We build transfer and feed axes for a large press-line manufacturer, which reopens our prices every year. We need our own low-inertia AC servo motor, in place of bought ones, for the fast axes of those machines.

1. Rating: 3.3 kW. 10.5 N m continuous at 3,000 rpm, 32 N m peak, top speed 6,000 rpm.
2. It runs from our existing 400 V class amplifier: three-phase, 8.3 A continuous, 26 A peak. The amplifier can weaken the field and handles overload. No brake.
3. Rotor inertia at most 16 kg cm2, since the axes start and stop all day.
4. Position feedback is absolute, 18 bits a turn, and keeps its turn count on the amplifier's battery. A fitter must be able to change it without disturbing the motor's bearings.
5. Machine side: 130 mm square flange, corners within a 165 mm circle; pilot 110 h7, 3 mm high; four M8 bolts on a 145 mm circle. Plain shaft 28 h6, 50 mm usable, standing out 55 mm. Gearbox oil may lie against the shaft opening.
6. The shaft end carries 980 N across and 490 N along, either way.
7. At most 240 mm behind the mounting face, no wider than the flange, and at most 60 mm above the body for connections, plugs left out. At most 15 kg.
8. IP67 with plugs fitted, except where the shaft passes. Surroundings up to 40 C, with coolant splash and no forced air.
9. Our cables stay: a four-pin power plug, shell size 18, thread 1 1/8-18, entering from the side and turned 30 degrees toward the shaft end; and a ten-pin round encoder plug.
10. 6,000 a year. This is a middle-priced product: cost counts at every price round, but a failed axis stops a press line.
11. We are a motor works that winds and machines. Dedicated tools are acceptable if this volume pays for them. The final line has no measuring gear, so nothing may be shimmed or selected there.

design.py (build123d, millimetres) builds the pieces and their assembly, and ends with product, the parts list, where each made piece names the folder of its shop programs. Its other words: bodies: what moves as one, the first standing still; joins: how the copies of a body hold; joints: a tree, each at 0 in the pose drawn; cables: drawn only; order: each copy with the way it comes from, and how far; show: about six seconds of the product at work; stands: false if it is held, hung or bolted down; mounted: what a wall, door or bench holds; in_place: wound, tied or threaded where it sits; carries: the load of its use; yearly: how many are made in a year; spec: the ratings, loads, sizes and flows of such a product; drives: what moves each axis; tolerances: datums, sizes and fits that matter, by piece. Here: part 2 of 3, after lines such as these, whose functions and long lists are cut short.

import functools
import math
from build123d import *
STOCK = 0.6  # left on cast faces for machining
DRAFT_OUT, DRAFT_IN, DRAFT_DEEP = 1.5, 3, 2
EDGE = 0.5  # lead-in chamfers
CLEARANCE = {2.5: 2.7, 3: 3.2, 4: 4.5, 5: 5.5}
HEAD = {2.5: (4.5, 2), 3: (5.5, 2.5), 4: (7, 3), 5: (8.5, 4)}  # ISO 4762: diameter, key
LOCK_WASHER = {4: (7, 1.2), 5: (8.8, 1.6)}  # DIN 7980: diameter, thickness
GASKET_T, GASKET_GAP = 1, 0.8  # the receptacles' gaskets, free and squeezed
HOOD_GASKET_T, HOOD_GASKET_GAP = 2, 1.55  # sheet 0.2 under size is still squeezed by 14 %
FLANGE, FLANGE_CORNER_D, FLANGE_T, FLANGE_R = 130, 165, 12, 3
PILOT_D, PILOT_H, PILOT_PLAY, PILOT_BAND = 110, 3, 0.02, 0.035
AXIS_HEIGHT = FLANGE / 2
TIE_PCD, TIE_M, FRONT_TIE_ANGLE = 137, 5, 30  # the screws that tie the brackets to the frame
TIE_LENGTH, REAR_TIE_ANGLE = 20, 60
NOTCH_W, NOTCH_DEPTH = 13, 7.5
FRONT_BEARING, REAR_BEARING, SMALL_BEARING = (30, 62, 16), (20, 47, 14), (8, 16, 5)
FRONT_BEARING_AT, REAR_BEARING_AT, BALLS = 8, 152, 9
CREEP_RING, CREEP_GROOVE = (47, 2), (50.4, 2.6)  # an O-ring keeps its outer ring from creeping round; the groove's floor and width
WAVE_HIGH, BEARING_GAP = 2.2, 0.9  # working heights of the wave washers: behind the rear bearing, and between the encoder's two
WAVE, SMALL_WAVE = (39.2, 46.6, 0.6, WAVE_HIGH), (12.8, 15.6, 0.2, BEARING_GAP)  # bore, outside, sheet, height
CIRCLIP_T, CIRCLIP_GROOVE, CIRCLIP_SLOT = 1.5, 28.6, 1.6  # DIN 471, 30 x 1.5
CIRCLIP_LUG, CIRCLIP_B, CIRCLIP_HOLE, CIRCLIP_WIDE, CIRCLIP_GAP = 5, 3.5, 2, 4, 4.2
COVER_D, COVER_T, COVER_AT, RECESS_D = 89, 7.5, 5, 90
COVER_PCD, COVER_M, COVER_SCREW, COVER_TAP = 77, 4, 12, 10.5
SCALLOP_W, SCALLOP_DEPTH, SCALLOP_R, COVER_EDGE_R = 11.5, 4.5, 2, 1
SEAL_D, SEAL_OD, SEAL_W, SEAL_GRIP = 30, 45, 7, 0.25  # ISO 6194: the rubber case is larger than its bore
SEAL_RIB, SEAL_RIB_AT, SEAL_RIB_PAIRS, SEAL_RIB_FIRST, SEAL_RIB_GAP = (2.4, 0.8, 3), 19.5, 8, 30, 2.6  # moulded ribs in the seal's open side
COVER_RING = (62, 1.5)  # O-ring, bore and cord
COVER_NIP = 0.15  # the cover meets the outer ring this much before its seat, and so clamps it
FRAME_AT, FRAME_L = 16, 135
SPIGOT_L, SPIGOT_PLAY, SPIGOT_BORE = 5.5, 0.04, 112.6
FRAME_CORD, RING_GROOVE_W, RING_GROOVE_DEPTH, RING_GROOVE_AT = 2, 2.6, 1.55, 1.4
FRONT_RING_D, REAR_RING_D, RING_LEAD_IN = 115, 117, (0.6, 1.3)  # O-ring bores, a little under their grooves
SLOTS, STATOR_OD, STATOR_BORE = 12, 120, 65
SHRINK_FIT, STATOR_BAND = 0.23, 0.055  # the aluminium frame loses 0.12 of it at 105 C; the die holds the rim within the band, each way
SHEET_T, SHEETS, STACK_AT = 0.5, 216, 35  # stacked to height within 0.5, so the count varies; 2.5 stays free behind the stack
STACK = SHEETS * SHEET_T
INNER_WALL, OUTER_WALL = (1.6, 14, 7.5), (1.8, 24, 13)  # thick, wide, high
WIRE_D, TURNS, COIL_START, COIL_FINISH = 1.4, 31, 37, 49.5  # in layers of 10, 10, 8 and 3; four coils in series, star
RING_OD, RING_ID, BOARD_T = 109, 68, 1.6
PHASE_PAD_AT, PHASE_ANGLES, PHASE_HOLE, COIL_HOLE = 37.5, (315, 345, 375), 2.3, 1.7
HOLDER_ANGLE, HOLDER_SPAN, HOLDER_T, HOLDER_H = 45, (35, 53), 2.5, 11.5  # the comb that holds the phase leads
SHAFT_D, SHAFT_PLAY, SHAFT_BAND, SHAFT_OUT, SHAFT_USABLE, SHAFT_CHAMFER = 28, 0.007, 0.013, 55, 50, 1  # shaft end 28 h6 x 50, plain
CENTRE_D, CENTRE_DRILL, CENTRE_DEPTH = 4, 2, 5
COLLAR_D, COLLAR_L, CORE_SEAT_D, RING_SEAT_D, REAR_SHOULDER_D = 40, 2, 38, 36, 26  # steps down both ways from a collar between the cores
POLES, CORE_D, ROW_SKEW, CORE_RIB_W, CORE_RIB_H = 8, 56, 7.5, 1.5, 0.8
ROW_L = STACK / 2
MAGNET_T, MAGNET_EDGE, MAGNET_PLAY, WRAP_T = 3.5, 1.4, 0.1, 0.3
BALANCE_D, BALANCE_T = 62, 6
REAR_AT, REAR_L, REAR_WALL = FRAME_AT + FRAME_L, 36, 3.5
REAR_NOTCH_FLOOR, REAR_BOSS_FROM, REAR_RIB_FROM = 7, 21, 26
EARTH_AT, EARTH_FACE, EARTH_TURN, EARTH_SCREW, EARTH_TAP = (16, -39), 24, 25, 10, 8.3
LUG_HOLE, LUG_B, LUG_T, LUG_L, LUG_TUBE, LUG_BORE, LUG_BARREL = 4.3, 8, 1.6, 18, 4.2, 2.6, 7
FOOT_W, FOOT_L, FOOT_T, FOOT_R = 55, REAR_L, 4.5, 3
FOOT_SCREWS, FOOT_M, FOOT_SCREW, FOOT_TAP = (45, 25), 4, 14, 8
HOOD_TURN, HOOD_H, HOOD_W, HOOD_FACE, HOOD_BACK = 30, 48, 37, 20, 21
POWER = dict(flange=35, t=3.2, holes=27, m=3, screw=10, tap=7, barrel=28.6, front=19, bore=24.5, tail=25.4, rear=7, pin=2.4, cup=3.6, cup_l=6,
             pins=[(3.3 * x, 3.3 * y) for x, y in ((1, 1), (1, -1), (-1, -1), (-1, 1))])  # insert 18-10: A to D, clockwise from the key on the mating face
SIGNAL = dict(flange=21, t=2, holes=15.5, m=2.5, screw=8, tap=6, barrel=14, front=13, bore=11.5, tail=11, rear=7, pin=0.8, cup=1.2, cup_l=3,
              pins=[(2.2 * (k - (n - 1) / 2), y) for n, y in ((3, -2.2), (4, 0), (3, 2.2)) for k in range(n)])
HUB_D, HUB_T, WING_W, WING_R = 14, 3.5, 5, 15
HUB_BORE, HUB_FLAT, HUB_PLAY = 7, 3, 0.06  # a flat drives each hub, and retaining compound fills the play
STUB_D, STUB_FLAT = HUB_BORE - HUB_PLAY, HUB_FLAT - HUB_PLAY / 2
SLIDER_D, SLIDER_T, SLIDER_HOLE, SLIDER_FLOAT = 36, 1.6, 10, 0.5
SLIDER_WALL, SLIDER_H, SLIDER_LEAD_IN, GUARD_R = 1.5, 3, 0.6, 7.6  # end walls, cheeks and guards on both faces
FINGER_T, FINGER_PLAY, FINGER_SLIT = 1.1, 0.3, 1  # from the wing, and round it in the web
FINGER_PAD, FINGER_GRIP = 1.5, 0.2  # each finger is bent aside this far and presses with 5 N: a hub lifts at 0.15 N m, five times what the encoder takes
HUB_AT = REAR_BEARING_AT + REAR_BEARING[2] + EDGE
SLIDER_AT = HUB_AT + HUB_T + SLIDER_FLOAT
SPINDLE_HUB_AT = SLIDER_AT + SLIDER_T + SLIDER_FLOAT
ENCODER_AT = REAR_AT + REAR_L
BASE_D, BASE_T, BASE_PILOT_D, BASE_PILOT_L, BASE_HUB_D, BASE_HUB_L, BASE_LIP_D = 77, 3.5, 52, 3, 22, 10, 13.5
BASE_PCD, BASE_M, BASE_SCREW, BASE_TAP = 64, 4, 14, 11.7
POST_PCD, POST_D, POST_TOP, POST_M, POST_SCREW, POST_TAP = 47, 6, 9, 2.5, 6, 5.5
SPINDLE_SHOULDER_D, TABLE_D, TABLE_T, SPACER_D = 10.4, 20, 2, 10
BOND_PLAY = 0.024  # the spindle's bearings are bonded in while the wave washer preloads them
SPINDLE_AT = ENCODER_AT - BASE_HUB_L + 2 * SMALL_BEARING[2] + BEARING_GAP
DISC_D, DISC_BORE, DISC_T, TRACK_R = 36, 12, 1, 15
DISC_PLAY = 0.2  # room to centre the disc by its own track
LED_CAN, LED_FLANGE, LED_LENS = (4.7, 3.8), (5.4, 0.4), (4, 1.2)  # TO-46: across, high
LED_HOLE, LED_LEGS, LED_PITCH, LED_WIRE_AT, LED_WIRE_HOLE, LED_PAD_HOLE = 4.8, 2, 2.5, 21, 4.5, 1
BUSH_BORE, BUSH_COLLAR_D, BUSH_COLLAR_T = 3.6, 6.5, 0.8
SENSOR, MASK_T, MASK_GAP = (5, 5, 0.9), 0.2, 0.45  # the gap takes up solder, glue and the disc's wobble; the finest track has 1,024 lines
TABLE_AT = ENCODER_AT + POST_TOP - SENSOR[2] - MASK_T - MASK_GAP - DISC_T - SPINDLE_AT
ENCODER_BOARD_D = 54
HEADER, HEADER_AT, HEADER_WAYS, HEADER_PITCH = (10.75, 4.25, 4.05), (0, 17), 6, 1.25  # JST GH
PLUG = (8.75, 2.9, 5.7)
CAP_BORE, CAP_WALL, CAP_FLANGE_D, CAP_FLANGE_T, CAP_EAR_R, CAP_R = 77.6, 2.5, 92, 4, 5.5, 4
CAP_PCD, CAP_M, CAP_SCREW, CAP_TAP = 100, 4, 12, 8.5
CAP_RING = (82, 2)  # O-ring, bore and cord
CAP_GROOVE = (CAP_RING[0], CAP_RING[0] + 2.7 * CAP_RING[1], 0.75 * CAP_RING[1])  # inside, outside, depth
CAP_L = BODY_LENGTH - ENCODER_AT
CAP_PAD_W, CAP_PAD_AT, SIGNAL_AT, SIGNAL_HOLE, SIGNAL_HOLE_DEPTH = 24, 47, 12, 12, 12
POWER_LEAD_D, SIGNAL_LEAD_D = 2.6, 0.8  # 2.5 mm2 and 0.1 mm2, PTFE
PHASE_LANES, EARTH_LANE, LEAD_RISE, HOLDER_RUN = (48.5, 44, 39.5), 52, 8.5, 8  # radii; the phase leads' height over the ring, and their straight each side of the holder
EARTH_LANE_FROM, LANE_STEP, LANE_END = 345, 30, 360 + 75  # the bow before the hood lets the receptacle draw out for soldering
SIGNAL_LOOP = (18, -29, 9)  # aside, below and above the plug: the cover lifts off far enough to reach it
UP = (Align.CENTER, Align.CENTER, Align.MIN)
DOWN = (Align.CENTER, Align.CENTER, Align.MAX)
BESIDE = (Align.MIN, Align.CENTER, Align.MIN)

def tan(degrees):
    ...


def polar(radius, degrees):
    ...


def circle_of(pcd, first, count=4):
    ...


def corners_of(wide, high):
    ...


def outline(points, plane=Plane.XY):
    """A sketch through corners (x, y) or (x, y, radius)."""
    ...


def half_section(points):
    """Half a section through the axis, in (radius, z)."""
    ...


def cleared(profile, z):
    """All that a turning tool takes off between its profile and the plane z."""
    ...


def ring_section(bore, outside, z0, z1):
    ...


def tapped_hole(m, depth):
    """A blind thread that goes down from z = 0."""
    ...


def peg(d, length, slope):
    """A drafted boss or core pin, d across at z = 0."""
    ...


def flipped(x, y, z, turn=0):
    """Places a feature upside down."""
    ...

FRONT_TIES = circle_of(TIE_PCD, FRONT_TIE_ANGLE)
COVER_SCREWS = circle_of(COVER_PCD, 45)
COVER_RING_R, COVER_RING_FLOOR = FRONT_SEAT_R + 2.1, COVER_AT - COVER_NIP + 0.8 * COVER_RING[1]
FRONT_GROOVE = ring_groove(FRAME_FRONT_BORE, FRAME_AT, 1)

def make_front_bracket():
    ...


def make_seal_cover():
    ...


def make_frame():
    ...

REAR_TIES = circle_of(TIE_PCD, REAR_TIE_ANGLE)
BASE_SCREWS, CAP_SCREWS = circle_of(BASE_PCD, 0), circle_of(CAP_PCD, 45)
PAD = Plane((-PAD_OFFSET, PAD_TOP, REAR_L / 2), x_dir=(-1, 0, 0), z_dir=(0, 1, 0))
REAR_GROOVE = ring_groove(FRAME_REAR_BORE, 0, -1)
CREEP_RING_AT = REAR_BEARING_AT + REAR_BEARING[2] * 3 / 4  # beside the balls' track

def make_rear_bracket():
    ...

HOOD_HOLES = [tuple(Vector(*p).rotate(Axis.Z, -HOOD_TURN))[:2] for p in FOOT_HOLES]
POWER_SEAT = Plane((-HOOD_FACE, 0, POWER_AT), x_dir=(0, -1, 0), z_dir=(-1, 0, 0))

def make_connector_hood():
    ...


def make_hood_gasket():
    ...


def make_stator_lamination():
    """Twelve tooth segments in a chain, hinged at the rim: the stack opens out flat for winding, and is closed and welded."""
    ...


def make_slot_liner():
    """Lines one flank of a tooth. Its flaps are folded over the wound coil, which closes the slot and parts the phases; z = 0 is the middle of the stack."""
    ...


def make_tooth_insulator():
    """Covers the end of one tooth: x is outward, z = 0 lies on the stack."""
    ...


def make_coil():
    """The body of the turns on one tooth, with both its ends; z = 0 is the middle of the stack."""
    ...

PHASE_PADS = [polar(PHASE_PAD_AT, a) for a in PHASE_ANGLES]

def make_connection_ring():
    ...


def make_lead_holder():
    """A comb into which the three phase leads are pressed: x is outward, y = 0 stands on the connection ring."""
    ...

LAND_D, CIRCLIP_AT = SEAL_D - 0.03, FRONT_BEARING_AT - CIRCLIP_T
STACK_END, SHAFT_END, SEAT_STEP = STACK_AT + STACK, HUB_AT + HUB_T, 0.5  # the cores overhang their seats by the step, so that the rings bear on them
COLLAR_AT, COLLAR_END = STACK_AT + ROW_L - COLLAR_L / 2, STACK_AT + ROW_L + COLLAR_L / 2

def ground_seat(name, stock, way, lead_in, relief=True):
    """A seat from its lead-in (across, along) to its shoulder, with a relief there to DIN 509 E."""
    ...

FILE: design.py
def shaft_profiles(stock=0):
    """The shaft from each end to its collar, with the stock that is left for grinding."""
    collar, shoulder, lead_in = COLLAR_D / 2, REAR_SHOULDER_D / 2, (0.3, 1)
    return ([*ground_seat("end", stock, 1, (SHAFT_CHAMFER, SHAFT_CHAMFER)), *ground_seat("land", stock, 1, (EDGE, 1.5), False), *ground_seat("front", stock, 1, (0.1, 0.3)),
             *ground_seat("front ring", stock, 1, lead_in, False), *ground_seat("front core", stock, 1, lead_in), (collar, COLLAR_AT)],
            [*ground_seat("stub", stock, -1, (0.3, EDGE), False), *ground_seat("rear", stock, -1, (EDGE, 1)), (shoulder, REAR_BEARING_AT), (shoulder, STACK_END + BALANCE_T, 1),
             *ground_seat("rear ring", stock, -1, lead_in, False), *ground_seat("rear core", stock, -1, lead_in), (collar, COLLAR_END)])


def centre_hole(z, way):
    """DIN 332 A, 60 degrees."""
    mouth, drill = CENTRE_D / 2, CENTRE_DRILL / 2
    return [(0, z + way * (CENTRE_DEPTH + drill / tan(59))), (drill, z + way * CENTRE_DEPTH), (drill, z + way * (mouth - drill) / tan(30)), (mouth, z)]


def make_shaft():
    front, rear = shaft_profiles()
    with BuildPart() as shaft:
        revolve(half_section([*centre_hole(-SHAFT_OUT, 1), *front, *rear[::-1], *centre_hole(SHAFT_END, -1)[::-1]]), Axis.Z)
        revolve(ring_section(CIRCLIP_GROOVE, COLLAR_D, FRONT_BEARING_AT - CIRCLIP_SLOT, FRONT_BEARING_AT), Axis.Z, mode=Mode.SUBTRACT)
        with Locations((STUB_FLAT, 0, HUB_AT)):
            Box(STUB_D, STUB_D, HUB_T, align=BESIDE, mode=Mode.SUBTRACT)
    return shaft.part


CORE_RECESS_R, CORE_SHOULDER = COLLAR_D / 2 + 0.5, ROW_L - COLLAR_L / 2  # each core takes in half of the collar
CORE_BORE = [(CORE_RECESS_R, ROW_L), (CORE_RECESS_R, CORE_SHOULDER), (CORE_SEAT_D / 2 + 0.3, CORE_SHOULDER), (CORE_SEAT_D / 2, CORE_SHOULDER - 1), (CORE_SEAT_D / 2, 0)]
BALANCE_BORE = [(RING_SEAT_D / 2 + 0.3, BALANCE_T), (RING_SEAT_D / 2, BALANCE_T - EDGE), (RING_SEAT_D / 2, EDGE), (RING_SEAT_D / 2 + 0.3, 0)]


@functools.cache
def core_outline():
    """The ribs part the magnets, and clock the core in the nest of the press."""
    with BuildSketch() as plan:
        Circle(CORE_D / 2)
        with PolarLocations(CORE_D / 2, POLES, 180 / POLES):
            Rectangle(2 * CORE_RIB_H, CORE_RIB_W)
        Circle(CORE_SEAT_D / 2 - 0.25, mode=Mode.SUBTRACT)
    return plan.sketch


def make_rotor_core():
    with BuildPart() as core:
        extrude(core_outline(), amount=ROW_L, dir=(0, 0, 1))
        revolve(half_section([(0, ROW_L), *CORE_BORE, (0, 0)]), Axis.Z, mode=Mode.SUBTRACT)
    return core.part


def make_balance_ring():
    r = BALANCE_D / 2
    with BuildPart() as ring:
        revolve(half_section([*BALANCE_BORE, (r - EDGE, 0), (r, EDGE), (r, BALANCE_T - EDGE), (r - EDGE, BALANCE_T)]), Axis.Z)
    return ring.part


def make_magnet():
    r = CORE_D / 2
    half = 180 / POLES - math.degrees((CORE_RIB_W / 2 + MAGNET_PLAY) / r)
    with BuildPart() as magnet:
        with BuildSketch(Plane.XY.offset(MAGNET_PLAY / 2)):
            with BuildLine():
                ThreePointArc(polar(r, -half), (r, 0), polar(r, half))
                ThreePointArc(polar(r + MAGNET_EDGE, -half), (r + MAGNET_T, 0), polar(r + MAGNET_EDGE, half))
                Line(polar(r, half), polar(r + MAGNET_EDGE, half))
                Line(polar(r, -half), polar(r + MAGNET_EDGE, -half))
            make_face()
        extrude(amount=ROW_L - MAGNET_PLAY)
    return magnet.part


def make_magnet_wrap():
    bore = CORE_D + 2 * MAGNET_T
    with BuildPart() as wrap:
        revolve(ring_section(bore, bore + 2 * WRAP_T, 0, STACK), Axis.Z)
    return wrap.part


# ======================================================================== Oldham coupling
@functools.cache
def hub_outline():
    with BuildSketch() as plan:
        Circle(HUB_D / 2)
        Rectangle(2 * WING_R, WING_W)
        fillet(plan.vertices(), 0.5)
        with BuildSketch(mode=Mode.SUBTRACT):
            Circle(HUB_BORE / 2)
            split(bisect_by=Plane.YZ.offset(HUB_FLAT), keep=Keep.BOTTOM)
    return plan.sketch


def make_coupling_hub():
    with BuildPart() as hub:
        extrude(hub_outline(), amount=HUB_T, dir=(0, 0, 1))
    return hub.part


SLIDER_IN = SLIDER_D / 2 - SLIDER_WALL
FINGER_FACE = WING_W / 2 + FINGER_PLAY
FINGER_BACK = FINGER_FACE + FINGER_T
SLIDER_FACES = [flipped(0, 0, 0), Location((0, 0, SLIDER_T), (0, 0, 90))]


@functools.cache
def finger_windows():
    """The openings under the two fingers of one face."""
    with BuildSketch() as plan:
        with Locations((0, -FINGER_BACK - FINGER_SLIT)):
            Rectangle(SLIDER_D, FINGER_T + 2 * FINGER_SLIT + FINGER_PLAY, align=(Align.CENTER, Align.MIN))
        Rectangle(2 * (GUARD_R - FINGER_SLIT), SLIDER_D, mode=Mode.SUBTRACT)
        Circle(SLIDER_IN, mode=Mode.INTERSECT)
    return plan.sketch


def slider_jaws():
    """What stands up from z = 0 round one hub. Two fingers press its wings against two cheeks, which takes out the backlash;
    four guards fill the quadrants, so that a hub that is turned wrongly stands proud."""
    with BuildPart() as jaws:
        with BuildSketch(Plane.YZ):
            add(outline([(WING_W / 2, 0), (WING_W / 2 + SLIDER_WALL, 0), (WING_W / 2 + SLIDER_WALL, SLIDER_H), (WING_W / 2 + SLIDER_LEAD_IN, SLIDER_H), (WING_W / 2, SLIDER_H - SLIDER_LEAD_IN)]))
            add(outline([(-FINGER_BACK, 0), (-FINGER_FACE, 0), (-FINGER_FACE, SLIDER_H), (-FINGER_BACK, SLIDER_H)]))
        extrude(amount=SLIDER_D / 2, both=True)
        for x in (GUARD_R, -GUARD_R - FINGER_PAD):
            with BuildSketch(Plane.YZ.offset(x)):
                add(outline([(-FINGER_FACE, 0), (FINGER_GRIP - WING_W / 2, 0), (FINGER_GRIP - WING_W / 2, SLIDER_H - 2 * SLIDER_LEAD_IN), (-FINGER_FACE, SLIDER_H)]))
            extrude(amount=FINGER_PAD)
        Box(2 * GUARD_R, SLIDER_D, SLIDER_H, align=UP, mode=Mode.SUBTRACT)
        with BuildSketch():
            Circle(GUARD_R + SLIDER_WALL)
            Circle(GUARD_R, mode=Mode.SUBTRACT)
            with Locations((0, WING_W / 2 + SLIDER_LEAD_IN)):
                Rectangle(SLIDER_D, WING_W / 2 + SLIDER_LEAD_IN + FINGER_BACK + 1.5 * FINGER_SLIT, align=(Align.CENTER, Align.MAX), mode=Mode.SUBTRACT)
            with Locations((FINGER_BACK + 1.5 * FINGER_SLIT, 0)):  # the cores of the other face's fingers pass here
                Rectangle(FINGER_T + 3 * FINGER_SLIT + FINGER_PLAY, SLIDER_D, align=(Align.MAX, Align.CENTER), mode=Mode.SUBTRACT)
        extrude(amount=SLIDER_H)
        Cylinder(SLIDER_IN + SLIDER_WALL / 2, SLIDER_H, align=UP, mode=Mode.INTERSECT)
        with BuildSketch():  # a wall across each end of the channel carries the finger
            Circle(SLIDER_D / 2)
            Circle(SLIDER_IN, mode=Mode.SUBTRACT)
            Rectangle(SLIDER_D, 2 * (FINGER_BACK + FINGER_SLIT + SLIDER_WALL), mode=Mode.INTERSECT)
        extrude(amount=SLIDER_H)
    return jaws.part


def make_coupling_slider():
    with BuildPart() as slider:
        revolve(ring_section(SLIDER_HOLE, SLIDER_D, 0, SLIDER_T), Axis.Z)
        for face in SLIDER_FACES:
            with BuildSketch(Plane(face)):
                add(finger_windows())
            extrude(amount=-SLIDER_T, mode=Mode.SUBTRACT)
        with Locations(SLIDER_FACES):
            add(slider_jaws())
    return slider.part


# ======================================================================== encoder: the base's z = 0 is its seat on the rear bracket
POSTS = circle_of(POST_PCD, 45)
BASE_PILOT_R, BASE_SEAT_R, BASE_SHOULDER = (BASE_PILOT_D - SPIGOT_PLAY) / 2, (SMALL_BEARING[1] + BOND_PLAY) / 2, SPINDLE_AT - ENCODER_AT
BASE_PILOT_PROFILE = [(BASE_PILOT_R - 4, -BASE_PILOT_L), (BASE_PILOT_R - EDGE, -BASE_PILOT_L), (BASE_PILOT_R, EDGE - BASE_PILOT_L), (BASE_PILOT_R, 0), (BASE_D / 2 + 2, 0)]
BASE_BORE_PROFILE = [(BASE_SEAT_R + 0.3, -BASE_HUB_L), (BASE_SEAT_R, 0.3 - BASE_HUB_L), (BASE_SEAT_R, BASE_SHOULDER), (BASE_LIP_D / 2, BASE_SHOULDER), (BASE_LIP_D / 2, BASE_T + 1)]
LED_AT, LED_WIRES = (0, -TRACK_R), (0, -LED_WIRE_AT)
LED_PADS = [(x, -LED_WIRE_AT) for x in (-LED_PITCH / 2, LED_PITCH / 2)]


@functools.cache
def base_casting():
    pilot, inner, hub, seat, lip = BASE_PILOT_R + STOCK, BASE_PILOT_R - 2.5, BASE_HUB_D / 2, BASE_SEAT_R - STOCK / 2, BASE_LIP_D / 2 - STOCK / 2
    nose = -BASE_PILOT_L - STOCK
    with BuildPart() as casting:
        revolve(half_section([(seat, -BASE_HUB_L), (hub, -BASE_HUB_L), (hub + 0.5, 0, 0.8), (inner - 0.4, 0, 0.8), (inner, nose), (pilot - 0.1, nose), (pilot + 0.1, -STOCK), (BASE_D / 2, -STOCK),
                         (BASE_D / 2 - 0.2, BASE_T, 0.8), (lip - 0.2, BASE_T), (lip, BASE_SHOULDER - STOCK), (seat - 0.5, BASE_SHOULDER - STOCK)]), Axis.Z)
        with Locations([(x, y, BASE_T) for x, y in POSTS]):
            add(peg(POST_D + 0.5, POST_TOP - BASE_T + STOCK, DRAFT_IN))
    return casting.part


def make_encoder_base():
    with BuildPart() as base:
        add(base_casting())
        revolve(cleared(BASE_PILOT_PROFILE, -10), Axis.Z, mode=Mode.SUBTRACT)
        revolve(half_section([(0, -BASE_HUB_L), *BASE_BORE_PROFILE, (0, BASE_T + 1)]), Axis.Z, mode=Mode.SUBTRACT)
        with Locations([(x, y, POST_TOP) for x, y in POSTS]):
            Cylinder(POST_D, 2, align=UP, mode=Mode.SUBTRACT)
            add(tapped_hole(POST_M, POST_TAP), mode=Mode.SUBTRACT)
        with Locations(BASE_SCREWS):
            Hole(CLEARANCE[BASE_M] / 2)
        with Locations(LED_AT):
            Hole(LED_HOLE / 2)
        with Locations(LED_WIRES):
            Hole(LED_WIRE_HOLE / 2)
    return base.part


def spindle_profiles():
    """The encoder's spindle from each end to the rim of its table; z = 0 is its shoulder."""
    tip, seat, stub, neck, rim, boss = SPINDLE_HUB_AT - SPINDLE_AT, (SMALL_BEARING[0] - BOND_PLAY) / 2, STUB_D / 2, SPINDLE_SHOULDER_D / 2, TABLE_D / 2, (DISC_BORE - DISC_PLAY) / 2
    top = TABLE_AT + DISC_T + EDGE
    return ([(stub - 0.3, tip), (stub, tip + EDGE), (stub, tip + HUB_T), (seat - 0.1, tip + HUB_T), (seat, tip + HUB_T + 0.3), (seat, 0), (neck, 0), (neck, TABLE_AT - TABLE_T, 0.4), (rim, TABLE_AT - TABLE_T), (rim, TABLE_AT)],
            [(boss - 0.3, top), (boss, top - 0.3), (boss, TABLE_AT), (rim, TABLE_AT)])


def make_encoder_spindle():
    front, rear = spindle_profiles()
    with BuildPart() as spindle:
        revolve(half_section([(0, front[0][1]), *front[:-1], *rear[::-1], (0, rear[0][1])]), Axis.Z)
        with Locations((STUB_FLAT, 0, front[0][1])):
            Box(STUB_D, STUB_D, HUB_T, align=BESIDE, mode=Mode.SUBTRACT)
    return spindle.part


def make_code_disc():
    with BuildPart() as disc:
        revolve(ring_section(DISC_BORE, DISC_D, 0, DISC_T), Axis.Z)
    return disc.part


def make_encoder_board():
    with BuildPart() as board:
        with BuildSketch():
            Circle(ENCODER_BOARD_D / 2)
            with Locations(POSTS):
                Circle(CLEARANCE[POST_M] / 2, mode=Mode.SUBTRACT)
            with Locations(LED_PADS):
                Circle(LED_PAD_HOLE / 2, mode=Mode.SUBTRACT)
        extrude(amount=BOARD_T)
    return board.part


def make_optical_sensor():
    with BuildPart() as sensor:
        Box(*SENSOR, align=DOWN)
    return sensor.part


def make_sensor_mask():
    with BuildPart() as mask:
        Box(*SENSOR[:2], MASK_T, align=DOWN)
    return mask.part


def make_infrared_diode():
    """A metal can with a collimating lens; z = 0 is the seat of its flange."""
    with BuildPart() as diode:
        Cylinder(LED_FLANGE[0] / 2, LED_FLANGE[1], align=DOWN)
        Cylinder(LED_CAN[0] / 2, LED_CAN[1], align=UP)
        with BuildSketch(Plane.XZ):
            with BuildLine():
                TangentArc((0, LED_CAN[1] + LED_LENS[1]), (LED_LENS[0] / 2, LED_CAN[1]), tangent=(1, 0))
                Polyline((LED_LENS[0] / 2, LED_CAN[1]), (0, LED_CAN[1]), (0, LED_CAN[1] + LED_LENS[1]))
            make_face()
        revolve(axis=Axis.Z)
        with GridLocations(LED_PITCH, 0, 2, 1):
            Box(0.5, 0.5, LED_FLANGE[1] + LED_LEGS, align=DOWN)
    return diode.part


def make_bearing_spacer():
    with BuildPart() as spacer:
        revolve(ring_section(SMALL_BEARING[0], SPACER_D, 0, BEARING_GAP), Axis.Z)
    return spacer.part


def make_lead_bush():
    r, bore, collar = (LED_WIRE_HOLE - BOND_PLAY) / 2, BUSH_BORE / 2, BUSH_COLLAR_D / 2
    with BuildPart() as bush:
        revolve(half_section([(bore, -BASE_T), (r, -BASE_T), (r, 0), (collar, 0), (collar, BUSH_COLLAR_T), (bore, BUSH_COLLAR_T)]), Axis.Z)
    return bush.part


def make_board_socket():
    with BuildPart() as socket:
        Box(*HEADER, align=UP)
        with Locations((0, 0, 1)):
            Box(PLUG[0] + 0.1, PLUG[1] + 0.1, HEADER[2], align=UP, mode=Mode.SUBTRACT)
            with Locations((0, PLUG[1] / 2)):
                Box(3.1, HEADER[1], HEADER[2], align=(Align.CENTER, Align.MIN, Align.MIN), mode=Mode.SUBTRACT)  # keyway
    return socket.part


def make_board_plug():
    with BuildPart() as plug:
        Box(*PLUG, align=UP)
        with Locations((0, PLUG[1] / 2)):
            Box(3, 0.6, PLUG[2], align=(Align.CENTER, Align.MIN, Align.MIN))  # key and latch
    return plug.part


# ======================================================================== encoder cover: z = 0 lies on the rear bracket
SIGNAL_SEAT = Plane((0, CAP_PAD_AT, SIGNAL_AT), x_dir=(-1, 0, 0), z_dir=(0, 1, 0))


@functools.cache
def cap_flange():
    with BuildSketch() as plan:
        Circle(CAP_FLANGE_D / 2)
        with PolarLocations(CAP_PCD / 2 - CAP_EAR_R, 4, 45):
            SlotCenterToCenter(2 * CAP_EAR_R, 2 * CAP_EAR_R)
        fillet([v for v in plan.vertices() if v.Y and abs(Vector(v).length - CAP_FLANGE_D / 2) < 0.01 and min(abs(v.X), abs(v.Y)) > 1], 3)
    return plan.sketch


@functools.cache
def cap_room():
    r, deep = CAP_BORE / 2, CAP_L - CAP_WALL
    with BuildPart() as room:
        revolve(half_section([(0, -STOCK), (r, -STOCK), (r - (deep + STOCK) * tan(DRAFT_DEEP), deep, CAP_R - CAP_WALL), (0, deep)]), Axis.Z)
    return room.part


@functools.cache
def cap_casting():
    r, top = CAP_BORE / 2 + CAP_WALL, CAP_PAD_AT + 1
    with BuildPart() as casting:
        extrude(Plane.XY.offset(-STOCK) * cap_flange(), amount=CAP_FLANGE_T + STOCK, dir=(0, 0, 1), taper=DRAFT_IN)
        revolve(half_section([(0, 0), (r, 0), (r - CAP_L * tan(DRAFT_OUT), CAP_L, CAP_R), (0, CAP_L)]), Axis.Z)
        extrude(outline([(-CAP_PAD_W / 2, 30), (CAP_PAD_W / 2, 30), (CAP_PAD_W / 2, top), (-CAP_PAD_W / 2, top)], Plane.XY.offset(-STOCK)), amount=2 * SIGNAL_AT, taper=DRAFT_OUT)
        add(cap_room(), mode=Mode.SUBTRACT)
        with Locations(SIGNAL_SEAT.offset(2).reverse()):
            add(peg(SIGNAL_HOLE + 1, SIGNAL_HOLE_DEPTH + 2, DRAFT_IN), mode=Mode.SUBTRACT)
        with Locations([(x, y, -STOCK) for x, y in CAP_SCREWS]):
            add(peg(CLEARANCE[CAP_M] + 0.5, CAP_FLANGE_T + STOCK, DRAFT_IN), mode=Mode.SUBTRACT)
    return casting.part


def make_encoder_cover():
    with BuildPart() as cover:
        add(cap_casting())
        Box(FLANGE, FLANGE, 5, align=DOWN, mode=Mode.SUBTRACT)
        revolve(ring_section(*CAP_GROOVE[:2], 0, CAP_GROOVE[2]), Axis.Z, mode=Mode.SUBTRACT)
        with Locations(SIGNAL_SEAT):
            Box(2 * CAP_PAD_W, 2 * CAP_L, 5, align=UP, mode=Mode.SUBTRACT)
            with Locations(corners_of(SIGNAL["holes"], SIGNAL["holes"])):
                add(tapped_hole(SIGNAL["m"], SIGNAL["tap"]), mode=Mode.SUBTRACT)
    return cover.part


# ======================================================================== standard parts
def receptacle_flange(size):
    with BuildSketch() as plan:
        RectangleRounded(size["flange"], size["flange"], size["m"])
        with Locations(corners_of(size["holes"], size["holes"])):
            Circle(CLEARANCE[size["m"]] / 2, mode=Mode.SUBTRACT)
        Circle(size["tail"] / 2, mode=Mode.SUBTRACT)
    return plan.sketch


def make_receptacle(size):
    """Shell and insert; z = 0 is the back of the flange, and the plug comes from +z."""
    t, mouth, r, bore = size["t"], size["t"] + size["front"], size["barrel"] / 2, size["bore"] / 2
    with BuildPart() as shell:
        extrude(receptacle_flange(size), amount=t, dir=(0, 0, 1))
        revolve(half_section([(0, -size["rear"]), (size["tail"] / 2, -size["rear"]), (size["tail"] / 2, t), (r - 0.8, t), (r - 0.8, t + 1.5), (r, t + 2.3), (r, mouth - 0.8), (r - 0.8, mouth), (bore, mouth), (bore, t + 2), (0, t + 2)]), Axis.Z)
        with Locations((0, bore, t)):
            Box(size["cup"] / 2, size["pin"], size["front"] - 1, align=UP)  # polarising key
        with Locations(size["pins"]):
            Hole(size["pin"] / 2)
    return shell.part


def make_contact(size):
    r, cup, tip, end = size["pin"] / 2, size["cup"] / 2, size["t"] + size["front"] - 3, -size["rear"] - size["cup_l"]
    with BuildPart() as contact:
        revolve(half_section([(0, tip), (r, tip, 0.8 * r), (r, -size["rear"]), (cup, -size["rear"]), (cup, end), (0.75 * cup, end), (0.75 * cup, end + size["cup_l"] / 2), (0, end + size["cup_l"] / 2)]), Axis.Z)
        with Locations((0, 0, size["t"] + 2)):
            Cylinder(cup, r, align=UP)  # the shoulder that holds it in the insert
    return contact.part


def make_receptacle_gasket(size):
    with BuildPart() as gasket:
        extrude(receptacle_flange(size), amount=GASKET_T, dir=(0, 0, 1))
    return gasket.part


def ball_track(bore, outside):
    """Radius of the balls' circle, and of one ball."""
    return (bore + outside) / 4, 0.145 * (outside - bore)


def make_inner_ring(bore, outside, wide):
    """The inner ring with its balls; no cage."""
    r, top, edge, (track, ball) = bore / 2, bore / 2 + 0.16 * (outside - bore), wide / 30, ball_track(bore, outside)
    with BuildPart() as ring:
        revolve(half_section([(r + edge, 0), (top, 0), (top, wide), (r + edge, wide), (r, wide - edge), (r, edge)]), Axis.Z)
        with Locations((0, 0, wide / 2)):
            with PolarLocations(track, BALLS):
                Sphere(ball)
    return ring.part


def make_outer_ring(bore, outside, wide):
    """The outer ring with its raceway and its two shields."""
    r, lip, land, (track, ball) = outside / 2, bore / 2 + 0.16 * (outside - bore) + 0.2, outside / 2 - 0.14 * (outside - bore), ball_track(bore, outside)
    with BuildPart() as ring:
        revolve(half_section([(land, 0), (r - 0.3, 0), (r, 0.3), (r, wide - 0.3), (r - 0.3, wide), (land, wide)]), Axis.Z)
        for z in (0.03 * wide, 0.93 * wide):
            revolve(ring_section(2 * lip, 2 * land, z, z + 0.04 * wide), Axis.Z)
        with Locations((0, 0, wide / 2)):
            Torus(track, ball + 0.02, mode=Mode.SUBTRACT)
    return ring.part


def make_oil_seal():
    """The closed side lies on z = 0; the open side with the garter spring faces +z."""
    r, h, w = SEAL_D / 2, (SEAL_OD + SEAL_GRIP - SEAL_D) / 2, SEAL_W
    case = [(0.93, 0), (1, 0.1), (1, 0.9), (0.93, 1), (0.76, 1), (0.72, 0.95), (0.72, 0.28)]
    lip = [(0.3, 0.28), (0.25, 0.42), (0.3, 0.56), (0.3, 0.76), (0.36, 0.8), (0.36, 0.88), (0.3, 0.95), (0.23, 0.95), (-0.02, 0.72), (0.205, 0.28), (0.22, 0)]
    with BuildPart() as seal:
        with BuildSketch(Plane.XZ):
            Polygon(*[(r + a * h, b * w) for a, b in case], *[(r + a * w, b * w) for a, b in lip], align=None)
            with Locations((r + 0.34 * w, 0.66 * w)):
                Circle(0.07 * w)
        revolve(axis=Axis.Z)
        with Locations((0, 0, 0.25 * w)):
            with PolarLocations(SEAL_RIB_AT, SEAL_RIB_PAIRS, SEAL_RIB_FIRST):
                with GridLocations(0, SEAL_RIB_GAP, 1, 2):
                    Box(*SEAL_RIB, align=UP)
    return seal.part


def make_o_ring(bore, cord):
    with BuildPart() as ring:
        Torus((bore + cord) / 2, cord / 2)
    return ring.part


def make_wave_washer(bore, outside, thick, high):
    wave = (high - thick) / 2
    rims = [Edge.make_spline([(*polar(d / 2, a), wave + wave * math.cos(math.radians(3 * a))) for a in range(0, 360, 10)], periodic=True) for d in (bore, outside)]
    with BuildPart() as washer:
        extrude(Face.make_surface_from_curves(*rims), amount=thick, dir=(0, 0, 1))
    return washer.part


def make_circlip():
    inner, across = CIRCLIP_GROOVE / 2, (CIRCLIP_GAP + CIRCLIP_WIDE) / 2
    with BuildPart() as ring:
        with BuildSketch() as flat:
            with Locations((0, 0.2 * CIRCLIP_B)):
                Circle(inner + 0.8 * CIRCLIP_B)
            with Locations((-across, -0.6 * inner), (across, -0.6 * inner)):
                Rectangle(CIRCLIP_WIDE, inner + CIRCLIP_LUG, align=(Align.CENTER, Align.MAX))
            Circle(inner + CIRCLIP_LUG, mode=Mode.INTERSECT)
            Circle(inner, mode=Mode.SUBTRACT)
            Rectangle(CIRCLIP_GAP, inner + 2 * CIRCLIP_LUG, align=(Align.CENTER, Align.MAX), mode=Mode.SUBTRACT)
            fillet(flat.vertices(), 0.15 * CIRCLIP_B)
            down = math.sqrt((inner + CIRCLIP_LUG - CIRCLIP_HOLE) ** 2 - across**2)
            with Locations((-across, -down), (across, -down)):
                Circle(CIRCLIP_HOLE / 2, mode=Mode.SUBTRACT)
        extrude(amount=CIRCLIP_T)
    return ring.part


@functools.cache
def make_screw(m, length):
    head, key = HEAD[m]
    with BuildPart() as screw:
        revolve(half_section([(0, -length), (0.38 * m, -length), (m / 2, 0.12 * m - length), (m / 2, 0), (head / 2, 0), (head / 2, 0.9 * m), (head / 2 - 0.1 * m, m), (0, m)]), Axis.Z)
        with BuildSketch(Plane.XY.offset(m)):
            RegularPolygon(key / 2, 6, major_radius=False)
        extrude(amount=-0.55 * m, mode=Mode.SUBTRACT)
    return screw.part


@functools.cache
def make_lock_washer(m):
    outside, thick = LOCK_WASHER[m]
    with BuildPart() as washer:
        revolve(ring_section(m + 0.1, outside, 0, thick), Axis.Z)
        with Locations(Location((outside / 2, 0, thick / 2), (30, 0, 0))):
            Box(outside / 2, 0.3, 4 * thick, mode=Mode.SUBTRACT)
    return washer.part


def make_earth_lug():
    end = LUG_L - LUG_B / 2
    with BuildPart() as lug:
        with BuildSketch():
            Circle(LUG_B / 2)
            Rectangle(end - LUG_BARREL + 1, LUG_TUBE, align=(Align.MIN, Align.CENTER))
            Circle(LUG_HOLE / 2, mode=Mode.SUBTRACT)
        extrude(amount=LUG_T)
        with BuildSketch(Plane.YZ.offset(end - LUG_BARREL)):
            with Locations((0, LUG_TUBE / 2)):
                Circle(LUG_TUBE / 2)
                Circle(LUG_BORE / 2, mode=Mode.SUBTRACT)
        extrude(amount=LUG_BARREL)
    return lug.part


# ======================================================================== places
MOTOR = Plane((0, 0, AXIS_HEIGHT), x_dir=(-1, 0, 0), z_dir=(0, 1, 0)).location


def at(station, turn=0, xy=(0, 0)):
    """On the motor's axis or beside it, with z to the rear."""
    return MOTOR * Location((*xy, station), (0, 0, turn))


def facing(station, turn=0, xy=(0, 0)):
    """The same with z to the front."""
    return MOTOR * flipped(*xy, station, turn)


def lift(z, xy=(0, 0)):
    return Location((*xy, z))


SQUEEZE = (GASKET_GAP - GASKET_T) / 2
STACK_MIDDLE, RING_AT, BOARD_AT = STACK_AT + STACK / 2, STACK_END + OUTER_WALL[2], ENCODER_AT + POST_TOP
SMALL_BEARINGS_AT = [SPINDLE_AT - SMALL_BEARING[2], SPINDLE_AT - 2 * SMALL_BEARING[2] - BEARING_GAP]
TEETH = [360 / SLOTS * k for k in range(SLOTS)]
MAGNET_TURNS = [360 / POLES * k + side * ROW_SKEW / 2 for side in (1, -1) for k in range(POLES)]
ON_PAD = at(REAR_AT) * PAD.location
ON_HOOD = ON_PAD * Location((0, 0, HOOD_GASKET_GAP), (0, 0, HOOD_TURN))
ON_POWER_SEAT, ON_SIGNAL_SEAT = ON_HOOD * POWER_SEAT.location, at(ENCODER_AT) * SIGNAL_SEAT.location
ON_POWER, ON_SIGNAL = ON_POWER_SEAT * lift(GASKET_GAP), ON_SIGNAL_SEAT * lift(GASKET_GAP)

ON_EARTH = facing(REAR_AT + EARTH_FACE, EARTH_TURN, EARTH_AT)
ON_SOCKET = at(BOARD_AT + BOARD_T, 0, HEADER_AT)
ON_DIODE = at(ENCODER_AT, 0, LED_AT)
TIE_SEATS = [facing(NOTCH_DEPTH, 0, p) for p in FRONT_TIES] + [at(REAR_AT + REAR_NOTCH_FLOOR, 0, p) for p in REAR_TIES]
FOOT_SEATS = [ON_HOOD * lift(FOOT_T, p) for p in HOOD_HOLES]
CAP_SEATS = [at(ENCODER_AT + CAP_FLANGE_T, 0, p) for p in CAP_SCREWS]


def spot(place, x=0, y=0, z=0):
    return (place * Location((x, y, z))).position


def lead(d, finish, *corners):
    """A wire of the stator's body along straight runs, bent round each corner."""
    ways = [(b - a).normalized() for a, b in zip(corners, corners[1:])]
    through = [(corners[0], ways[0])]
    for corner, before, after in zip(corners[1:], ways, ways[1:]):
        reach = 3.2 * d * tan(before.get_angle(after) / 2)
        through += [(corner - before * reach, before), (corner + after * reach, after)]
    through.append((corners[-1], ways[-1]))
    return {"d": d, "finish": finish, "through": [["stator", [round(v, 2) for v in p], [round(v, 3) for v in w]] for p, w in through]}


def to_cup(pin, reach):
    """The last corner of a power lead, in the hood, and its end in a solder cup."""
    end = -POWER["rear"] - POWER["cup_l"]
    return spot(ON_POWER, *POWER["pins"][pin], end - reach), spot(ON_POWER, *POWER["pins"][pin], end + 1)


def lane(radius, station, first, bend):
    """Corners round the rear hub, from an angle to the place under a bend in the hood."""
    last = spot(at(station, 0, polar(radius, LANE_END)))
    return [*[spot(at(station, 0, polar(radius, a))) for a in range(first, LANE_END, LANE_STEP)], last, Vector(bend.X, bend.Y, last.Z)]


def phase_lead(finish, phase, pin, reach):
    """Up from its pad, out to its lane, straight through the holder, and on to the hood."""
    pad, radius, top, (bend, cup) = PHASE_PADS[phase], PHASE_LANES[phase], RING_AT + BOARD_T + LEAD_RISE, to_cup(pin, reach)
    before = [spot(at(top, 0, polar(radius, a))) for a in range(PHASE_ANGLES[phase] + LANE_STEP, 360 + HOLDER_ANGLE, LANE_STEP)]
    held = [spot(at(top, HOLDER_ANGLE), radius, side) for side in (-HOLDER_RUN, HOLDER_RUN)]
    return lead(POWER_LEAD_D, finish, spot(at(RING_AT + BOARD_T, 0, pad)), spot(at(top, 0, pad)), *before, *held, Vector(bend.X, bend.Y, held[1].Z), bend, cup)


def earth_lead(finish, pin, reach):
    (barrel, straight), (bend, cup) = [spot(ON_EARTH, x, 0, LUG_TUBE / 2) for x in (LUG_L - LUG_B / 2 - 1, LUG_L + 5)], to_cup(pin, reach)
    return lead(POWER_LEAD_D, finish, barrel, straight, *lane(EARTH_LANE, barrel.Y, EARTH_LANE_FROM, bend), bend, cup)


def signal_lead(finish, way, pin):
    x, high, (aside, below, above) = (way - (HEADER_WAYS - 1) / 2) * HEADER_PITCH, 1 + PLUG[2], SIGNAL_LOOP
    end, turn = -SIGNAL["rear"] - SIGNAL["cup_l"], spot(ON_SOCKET, 0, above - x).Z
    loop = [spot(ON_SOCKET, *p) for p in ((x, 0, high), (x, 0, high + 4), (x, below + x, high + 4), (aside - x, below + x, high + 4), (aside - x, above - x, high))]
    cup = spot(ON_SIGNAL, *SIGNAL["pins"][pin], end + 0.5)
    return lead(SIGNAL_LEAD_D, finish, *loop, Vector(cup.X, cup.Y, turn), cup)


def diode_lead(finish, pad):
    x, tip = pad[0], LED_FLANGE[1] + LED_LEGS
    low = ENCODER_AT - tip - 3
    return lead(SIGNAL_LEAD_D, finish, spot(ON_DIODE, x, 0, -tip), spot(at(low, 0, (x, -TRACK_R))), spot(at(low, 0, pad)), spot(at(BOARD_AT, 0, pad)))


if __name__ == "__main__":
    lamination, liner, insulator, coil, magnet = make_stator_lamination(), make_slot_liner(), make_tooth_insulator(), make_coil(), make_magnet()
    core, balance_ring, hub = make_rotor_core(), make_balance_ring(), make_coupling_hub()
    small_inner, small_outer = make_inner_ring(*SMALL_BEARING), make_outer_ring(*SMALL_BEARING)
    power_contact, signal_contact = make_contact(POWER), make_contact(SIGNAL)
    assembly = Compound(children=[
        at(FRAME_AT) * make_frame(),  # Frame-1
        at(0) * make_front_bracket(),  # Front bracket-1
        at(COVER_AT) * make_seal_cover(),  # Seal cover-1
        facing(COVER_AT - COVER_T + SEAL_W) * make_oil_seal(),  # Oil seal-1
        at((COVER_AT - COVER_NIP + COVER_RING_FLOOR) / 2) * make_o_ring(*COVER_RING),  # Cover O-ring-1
        *[facing(COVER_AT - COVER_T + SCALLOP_DEPTH, 0, p) * make_screw(COVER_M, COVER_SCREW) for p in COVER_SCREWS],  # Seal cover screw
        at(sum(FRONT_GROOVE[1:]) / 2) * make_o_ring(FRONT_RING_D, FRAME_CORD),  # Front O-ring-1
        at(REAR_AT + sum(REAR_GROOVE[1:]) / 2) * make_o_ring(REAR_RING_D, FRAME_CORD),  # Rear O-ring-1
        at(REAR_AT) * make_rear_bracket(),  # Rear bracket-1
        *[seat * make_lock_washer(TIE_M) for seat in TIE_SEATS],  # Bracket washer
        *[seat * lift(LOCK_WASHER[TIE_M][1]) * make_screw(TIE_M, TIE_LENGTH) for seat in TIE_SEATS],  # Bracket screw
        *[at(STACK_AT + k * SHEET_T) * lamination for k in range(SHEETS)],  # Stator lamination
        *[side(STACK_MIDDLE, a) * liner for side in (at, facing) for a in TEETH],  # Slot liner
        *[facing(STACK_AT, a) * insulator for a in TEETH],  # Tooth insulator
        *[at(STACK_END, a) * insulator for a in TEETH],  # Tooth insulator
        *[at(STACK_MIDDLE, a) * coil for a in TEETH],  # Coil
        at(RING_AT) * make_connection_ring(),  # Connection ring-1
        at(RING_AT + BOARD_T, HOLDER_ANGLE) * Rotation(90, 0, 0) * make_lead_holder(),  # Lead holder-1
        at(0) * make_shaft(),  # Shaft-1
        at(STACK_AT, ROW_SKEW / 2) * core,  # Rotor core-1
        facing(STACK_END, -ROW_SKEW / 2) * core,  # Rotor core-2
        at(STACK_AT - BALANCE_T) * balance_ring,  # Balance ring-1
        at(STACK_END) * balance_ring,  # Balance ring-2
        *[at(STACK_AT + k // POLES * ROW_L, a) * magnet for k, a in enumerate(MAGNET_TURNS)],  # Magnet
        at(STACK_AT) * make_magnet_wrap(),  # Magnet wrap-1
        at(FRONT_BEARING_AT) * make_inner_ring(*FRONT_BEARING),  # Front bearing inner-1
        at(FRONT_BEARING_AT) * make_outer_ring(*FRONT_BEARING),  # Front bearing outer-1
        at(CIRCLIP_AT) * make_circlip(),  # Circlip-1
        at(REAR_BEARING_AT) * make_inner_ring(*REAR_BEARING),  # Rear bearing inner-1
        at(REAR_BEARING_AT) * make_outer_ring(*REAR_BEARING),  # Rear bearing outer-1
        at(REAR_BEARING_AT + REAR_BEARING[2]) * make_wave_washer(*WAVE),  # Wave washer-1
        at(CREEP_RING_AT) * make_o_ring(*CREEP_RING),  # Bearing O-ring-1
        at(HUB_AT) * hub,  # Coupling hub-1
        facing(SPINDLE_HUB_AT + HUB_T, 90) * hub,  # Coupling hub-2
        at(SLIDER_AT) * make_coupling_slider(),  # Coupling slider-1
        at(ENCODER_AT) * make_encoder_base(),  # Encoder base-1
        *[at(station) * small_inner for station in SMALL_BEARINGS_AT],  # Encoder bearing inner
        *[at(station) * small_outer for station in SMALL_BEARINGS_AT],  # Encoder bearing outer
        at(SMALL_BEARINGS_AT[0] - BEARING_GAP) * make_bearing_spacer(),  # Encoder spacer-1
        at(SMALL_BEARINGS_AT[0] - BEARING_GAP) * make_wave_washer(*SMALL_WAVE),  # Encoder wave washer-1
        at(SPINDLE_AT, 90) * make_encoder_spindle(),  # Encoder spindle-1
        at(SPINDLE_AT + TABLE_AT) * make_code_disc(),  # Code disc-1
        ON_DIODE * make_infrared_diode(),  # Infrared diode-1
        at(ENCODER_AT + BASE_T, 0, LED_WIRES) * make_lead_bush(),  # Lead bush-1
        at(BOARD_AT) * make_encoder_board(),  # Encoder board-1
        at(BOARD_AT, 0, LED_AT) * make_optical_sensor(),  # Optical sensor-1
        at(BOARD_AT - SENSOR[2], 0, LED_AT) * make_sensor_mask(),  # Sensor mask-1
        ON_SOCKET * make_board_socket(),  # Board socket-1
        ON_SOCKET * lift(1) * make_board_plug(),  # Board plug-1
        *[at(BOARD_AT + BOARD_T, 0, p) * make_screw(POST_M, POST_SCREW) for p in POSTS],  # Board screw
        *[at(ENCODER_AT + BASE_T, 0, p) * make_screw(BASE_M, BASE_SCREW) for p in BASE_SCREWS],  # Encoder screw
        at(ENCODER_AT + CAP_GROOVE[2] / 2) * make_o_ring(*CAP_RING),  # Encoder O-ring-1
        at(ENCODER_AT) * make_encoder_cover(),  # Encoder cover-1
        *[seat * make_lock_washer(CAP_M) for seat in CAP_SEATS],  # Encoder cover washer
        *[seat * lift(LOCK_WASHER[CAP_M][1]) * make_screw(CAP_M, CAP_SCREW) for seat in CAP_SEATS],  # Encoder cover screw
        ON_SIGNAL_SEAT * lift(SQUEEZE) * make_receptacle_gasket(SIGNAL),  # Signal gasket-1
        ON_SIGNAL * make_receptacle(SIGNAL),  # Signal receptacle-1
        *[ON_SIGNAL * lift(0, p) * signal_contact for p in SIGNAL["pins"]],  # Signal contact
        *[ON_SIGNAL * lift(SIGNAL["t"], p) * make_screw(SIGNAL["m"], SIGNAL["screw"]) for p in corners_of(SIGNAL["holes"], SIGNAL["holes"])],  # Signal screw
        ON_EARTH * make_earth_lug(),  # Earth lug-1
        ON_EARTH * lift(LUG_T) * make_lock_washer(4),  # Earth washer-1
        ON_EARTH * lift(LUG_T + LOCK_WASHER[4][1]) * make_screw(4, EARTH_SCREW),  # Earth screw-1
        ON_PAD * lift((HOOD_GASKET_GAP - HOOD_GASKET_T) / 2) * make_hood_gasket(),  # Hood gasket-1
        ON_HOOD * make_connector_hood(),  # Connector hood-1
        *[seat * make_lock_washer(FOOT_M) for seat in FOOT_SEATS],  # Hood washer
        *[seat * lift(LOCK_WASHER[FOOT_M][1]) * make_screw(FOOT_M, FOOT_SCREW) for seat in FOOT_SEATS],  # Hood screw
        ON_POWER_SEAT * lift(SQUEEZE) * make_receptacle_gasket(POWER),  # Power gasket-1
        ON_POWER * make_receptacle(POWER),  # Power receptacle-1
        *[ON_POWER * lift(0, p) * power_contact for p in POWER["pins"]],  # Power contact
        *[ON_POWER * lift(POWER["t"], p) * make_screw(POWER["m"], POWER["screw"]) for p in corners_of(POWER["holes"], POWER["holes"])],  # Power screw
    ])


# ======================================================================== product
def copies(name, count, first=1):
    return [f"{name}-{k}" for k in range(first, first + count)]


def made(name, material, finish, **more):
    return {name: {"folder": name.lower().replace(" ", "_"), "material": material, "finish": finish, **more}}


def bought(name, material, finish, grams, **more):
    return {"bought": name, "material": material, "finish": finish, "grams": grams, **more}


def screw(m, length):
    return {"bought": f"ISO4762 M{m}x{length}", "finish": "zinc steel"}


def o_ring(bore, cord):
    return {"bought": f"ORING {bore}x{cord}"}


def fit(d, z, size):
    """The band of one round face: an ISO grade, or its limits under and over the size as drawn."""
    return {"features": [{"at": [d / 2, 0, z], "size": size if isinstance(size, str) else [round(limit, 3) for limit in size]}]}


def put(names, way=None, travel=30):
    names = [names] if isinstance(names, str) else names
    return {"put": names, "from": [round(v, 4) for v in way], "travel": travel} if way else {"put": names}


FRONT, REAR, ABOVE = (0, -1, 0), (0, 1, 0), (0, 0, 1)
OUT_OF_HOOD = tuple(spot(ON_POWER, z=1) - spot(ON_POWER))
LAMINATIONS, LINERS, INSULATORS, COILS, MAGNETS = copies("Stator lamination", SHEETS), copies("Slot liner", 2 * SLOTS), copies("Tooth insulator", 2 * SLOTS), copies("Coil", SLOTS), copies("Magnet", 2 * POLES)
POWER_UNIT = "waterproof box receptacle CE05-2A18-10PD, 4 pins, 500 V 23 A"
SIGNAL_UNIT = "sealed circular receptacle, 10 pins, 30 V 2 A"
BLACK = "#17171b paint"

product = {
    "name": "AC servo motor 3.3 kW, 130 mm flange",
    "yearly": 6000,
    "pieces": {
        **made("Frame", "aluminium 6061-T6", BLACK),
        **made("Front bracket", "aluminium A380", "aluminium", inside=BLACK),
        **made("Seal cover", "aluminium A380", "aluminium"),
        **made("Rear bracket", "aluminium A380", BLACK),
        **made("Connector hood", "aluminium A380", BLACK),
        **made("Encoder cover", "aluminium A380", BLACK),
        **made("Encoder base", "aluminium A380", "aluminium"),
        **made("Hood gasket", "rubber NBR", "black rubber"),
        **made("Stator lamination", "electrical steel M400-50A", "steel"),
        **made("Slot liner", "PET", "white plastic", flexible=True),  # polyester film faced with aramid paper on both sides (NMN), class F
        **made("Tooth insulator", "PBT-GF30 V0", "#e6d8b0 plastic"),
        **made("Connection ring", "FR4", "green"),
        **made("Lead holder", "PBT-GF30 V0", "#e6d8b0 plastic"),
        **made("Shaft", "steel C45", "bright steel"),
        **made("Rotor core", "sintered steel", "steel"),
        **made("Balance ring", "brass C360", "brass"),
        **made("Coupling hub", "sintered steel", "steel"),
        **made("Coupling slider", "PPS-GF40", "#5a4632 plastic", flexible=True),  # its four fingers spring, and are drawn as moulded; greased
        **made("Encoder spindle", "stainless steel 303", "stainless steel"),
        **made("Encoder board", "FR4", "green"),
        "Coil": bought(f"enamelled copper winding wire {WIRE_D} mm, grade 2, class F, {TURNS} turns, 8.3 A", "copper", "copper", 119),
        "Magnet": bought("neodymium arc magnet N42SH, 53.9 x 21 x 3.5", "neodymium", "nickel", 24.2),
        "Magnet wrap": bought("glass-fibre banding yarn, epoxy impregnated", "glass fibre", "#d9d2a0 plastic", 12),
        "Front bearing inner": bought("ball bearing 6206-2Z C3, 30 x 62 x 16", "bearing steel 100Cr6", "bright steel", 108),
        "Front bearing outer": bought("ball bearing 6206-2Z C3, 30 x 62 x 16", "bearing steel 100Cr6", "bright steel", 92),
        "Rear bearing inner": bought("ball bearing 6204-2Z C3, 20 x 47 x 14", "bearing steel 100Cr6", "bright steel", 57),
        "Rear bearing outer": bought("ball bearing 6204-2Z C3, 20 x 47 x 14", "bearing steel 100Cr6", "bright steel", 53),
        "Encoder bearing inner": bought("ball bearing 688-2Z, 8 x 16 x 5", "bearing steel 100Cr6", "bright steel", 2),
        "Encoder bearing outer": bought("ball bearing 688-2Z, 8 x 16 x 5", "bearing steel 100Cr6", "bright steel", 2),
        "Circlip": bought("shaft circlip DIN 471 30 x 1.5, groove 28.6 x 1.6", "spring steel", "blackened spring steel", 3.2, flexible=True),
        "Wave washer": bought("wave spring washer for bearing 6204, 46.6 x 39.2 x 0.6, free height 4.1, 160 N at 2.2", "spring steel", "bright steel", 2.3, flexible=True),
        "Encoder wave washer": bought("wave spring washer for bearing 625, 15.6 x 12.8 x 0.2, free height 1.5, 20 N at 0.9", "spring steel", "bright steel", 0.1, flexible=True),
        "Encoder spacer": bought("precision shim ring 8 x 10 x 0.9, steel", "steel C45", "bright steel", 0.2),
        "Oil seal": bought("rotary shaft seal 30 x 45 x 7, type A, FKM", "rubber FKM", "#3a1a20 rubber", 14),
        "Cover O-ring": o_ring(*COVER_RING),
        "Front O-ring": o_ring(FRONT_RING_D, FRAME_CORD),
        "Rear O-ring": o_ring(REAR_RING_D, FRAME_CORD),
        "Encoder O-ring": o_ring(*CAP_RING),
        "Bearing O-ring": {**o_ring(*CREEP_RING), "material": "rubber FKM"},
        "Code disc": bought("chrome-on-glass encoder code disc 36 x 12 x 1, absolute 18 bit", "glass", "clear", 2.3),
        "Optical sensor": bought("optical absolute encoder sensor chip, 18 bit, 3.3 V, 125 C, QFN-32", "epoxy", "black plastic", 0.1),
        "Sensor mask": bought("chrome-on-glass encoder reticle 5 x 5", "glass", "clear", 0.02),
        "Infrared diode": bought("point-source encoder LED with collimating lens, TO-46, 850 nm, beam 4 degrees, 1.4 V 20 mA, 0.03 W, 125 C", "steel", "nickel", 0.3),
        "Lead bush": bought("nylon shoulder bush, 3.6 x 4.5 x 3.5", "PA6", "white plastic", 0.05),
        "Board socket": bought("JST GH header BM06B-GHS-TBT, 6 ways, 50 V 1 A", "PA6", "#eee8d5 plastic", 0.3),
        "Board plug": bought("JST GH plug GHR-06V-S, 6 ways, 50 V 1 A", "PA6", "white plastic", 0.2),
        "Power receptacle": bought(POWER_UNIT, "aluminium", BLACK, 30),
        "Power contact": bought(POWER_UNIT, "brass", "silver", 1.2),
        "Power gasket": bought("receptacle flange gasket MS52000-6, shell 18, 1 mm", "rubber CR", "black rubber", 1),
        "Signal receptacle": bought(SIGNAL_UNIT, "zinc", "nickel", 12),
        "Signal contact": bought(SIGNAL_UNIT, "brass", "gold", 0.1),
        "Signal gasket": bought("receptacle flange gasket 21 x 21, 1 mm", "rubber CR", "black rubber", 0.4),
        "Earth lug": bought("bare ring terminal 2.5 mm2, M4", "copper, tinned", "tin", 1.2),
        "Earth washer": bought("spring lock washer M4, DIN 7980, square section, 4.1 x 7 x 1.2", "zinc steel", "zinc steel", 0.2),
        "Hood washer": bought("spring lock washer M4, DIN 7980, square section, 4.1 x 7 x 1.2", "zinc steel", "zinc steel", 0.2),
        "Encoder cover washer": bought("spring lock washer M4, DIN 7980, square section, 4.1 x 7 x 1.2", "zinc steel", "zinc steel", 0.2),
        "Bracket washer": bought("spring lock washer M5, DIN 7980, square section, 5.1 x 8.8 x 1.6", "zinc steel", "zinc steel", 0.4),
        # The screws that have no lock washer go in with threadlocker.
        "Bracket screw": screw(TIE_M, TIE_LENGTH),
        "Seal cover screw": screw(COVER_M, COVER_SCREW),
        "Hood screw": screw(FOOT_M, FOOT_SCREW),
        "Earth screw": screw(4, EARTH_SCREW),
        "Encoder screw": screw(BASE_M, BASE_SCREW),
        "Encoder cover screw": screw(CAP_M, CAP_SCREW),
        "Board screw": screw(POST_M, POST_SCREW),
        "Power screw": screw(POWER["m"], POWER["screw"]),
        "Signal screw": screw(SIGNAL["m"], SIGNAL["screw"]),
    },
    "tolerances": {
        # These fits alone carry the torque, cold and hot.
        "Frame": fit(STATOR_OD, FRAME_L / 2, "H7"),
        "Stator lamination": fit(STATOR_OD + SHRINK_FIT, SHEET_T / 2, (-STATOR_BAND, STATOR_BAND)),
        "Rotor core": fit(CORE_SEAT_D, ROW_L / 2, "H7"),
        "Balance ring": fit(RING_SEAT_D, BALANCE_T / 2, "H7"),
        # The driven machine meets these: shaft end 28 h6, pilot 110 h7.
        "Shaft": fit(SHAFT_D - SHAFT_PLAY, -SHAFT_OUT / 2, (SHAFT_PLAY - SHAFT_BAND, SHAFT_PLAY)),
        "Front bracket": fit(PILOT_D - PILOT_PLAY, -PILOT_H / 2, (PILOT_PLAY - PILOT_BAND, PILOT_PLAY)),
    },
    "bodies": {
        "stator": ["Frame-1"],
        # The slider floats between the hubs and the encoder's spindle runs on its own bearings; they turn as one with the shaft
        "rotor": ["Shaft-1", *copies("Rotor core", 2), *copies("Balance ring", 2), *MAGNETS, "Magnet wrap-1", "Front bearing inner-1", "Circlip-1", "Rear bearing inner-1",
                  *copies("Coupling hub", 2), "Coupling slider-1", "Encoder spindle-1", *copies("Encoder bearing inner", 2), "Encoder spacer-1", "Code disc-1"],
    },
    "joins": [
        *[[a, b, "glue"] for a, b in zip(LAMINATIONS, LAMINATIONS[1:])],  # bonding varnish, baked under pressure
        *[[sheet, "Frame-1", "press"] for sheet in LAMINATIONS],  # the frame is shrunk on at 200 C
        *[[end, LAMINATIONS[0 if k < SLOTS else -1], "glue"] for k, end in enumerate(INSULATORS)],  # class F impregnating varnish, which fills the winding and is not drawn
        *[[liner, coil, "glue"] for liner, coil in zip(LINERS, 2 * COILS)],
        *[[coil, end, "tie"] for coil, end in zip(2 * COILS, INSULATORS)],  # wound round them
        *[[coil, "Connection ring-1", "solder"] for coil in COILS],
        ["Lead holder-1", "Connection ring-1", "glue"],  # epoxy under its foot and round its two pegs; the varnish then sets the leads fast in it
        *[[piece, "Shaft-1", "press"] for piece in (*copies("Rotor core", 2), *copies("Balance ring", 2), "Front bearing inner-1", "Rear bearing inner-1")],  # the rings go on hot
        *[[magnet, f"Rotor core-{1 + k // POLES}", "glue"] for k, magnet in enumerate(MAGNETS)],
        *[["Magnet wrap-1", magnet, "glue"] for magnet in MAGNETS],  # the yarn's epoxy
        ["Oil seal-1", "Seal cover-1", "press"],
        ["Coupling hub-1", "Shaft-1", "glue"],  # retaining compound
        *[[piece, "Encoder spindle-1", "glue"] for piece in ("Coupling hub-2", *copies("Encoder bearing inner", 2))],
        *[[piece, "Encoder base-1", "glue"] for piece in (*copies("Encoder bearing outer", 2), "Lead bush-1")],
        ["Code disc-1", "Encoder spindle-1", "glue"],
        ["Infrared diode-1", "Encoder base-1", "glue"],
        ["Optical sensor-1", "Encoder board-1", "solder"],
        ["Sensor mask-1", "Optical sensor-1", "glue"],
        ["Board socket-1", "Encoder board-1", "solder"],
        ["Board plug-1", "Board socket-1", "press"],  # held by its own latch
    ],
    "joints": [{"name": "shaft", "type": "hinge", "on": "stator", "moves": "rotor", "at": [0, FRONT_BEARING_AT + FRONT_BEARING[2] / 2, AXIS_HEIGHT], "axis": list(FRONT)}],
    # With hot magnets the winding gives 11.1 N m at 8.3 A and 32.4 N m at 26 A.
    "drives": [{"joint": "shaft", "by": ["Coil-1", "Magnet-1"], "rated": 10.5, "peak": 32, "speed": 6000 * 6, "brake": False}],  # rated torque to 3,000 rpm; over 4,400 the amplifier weakens the field
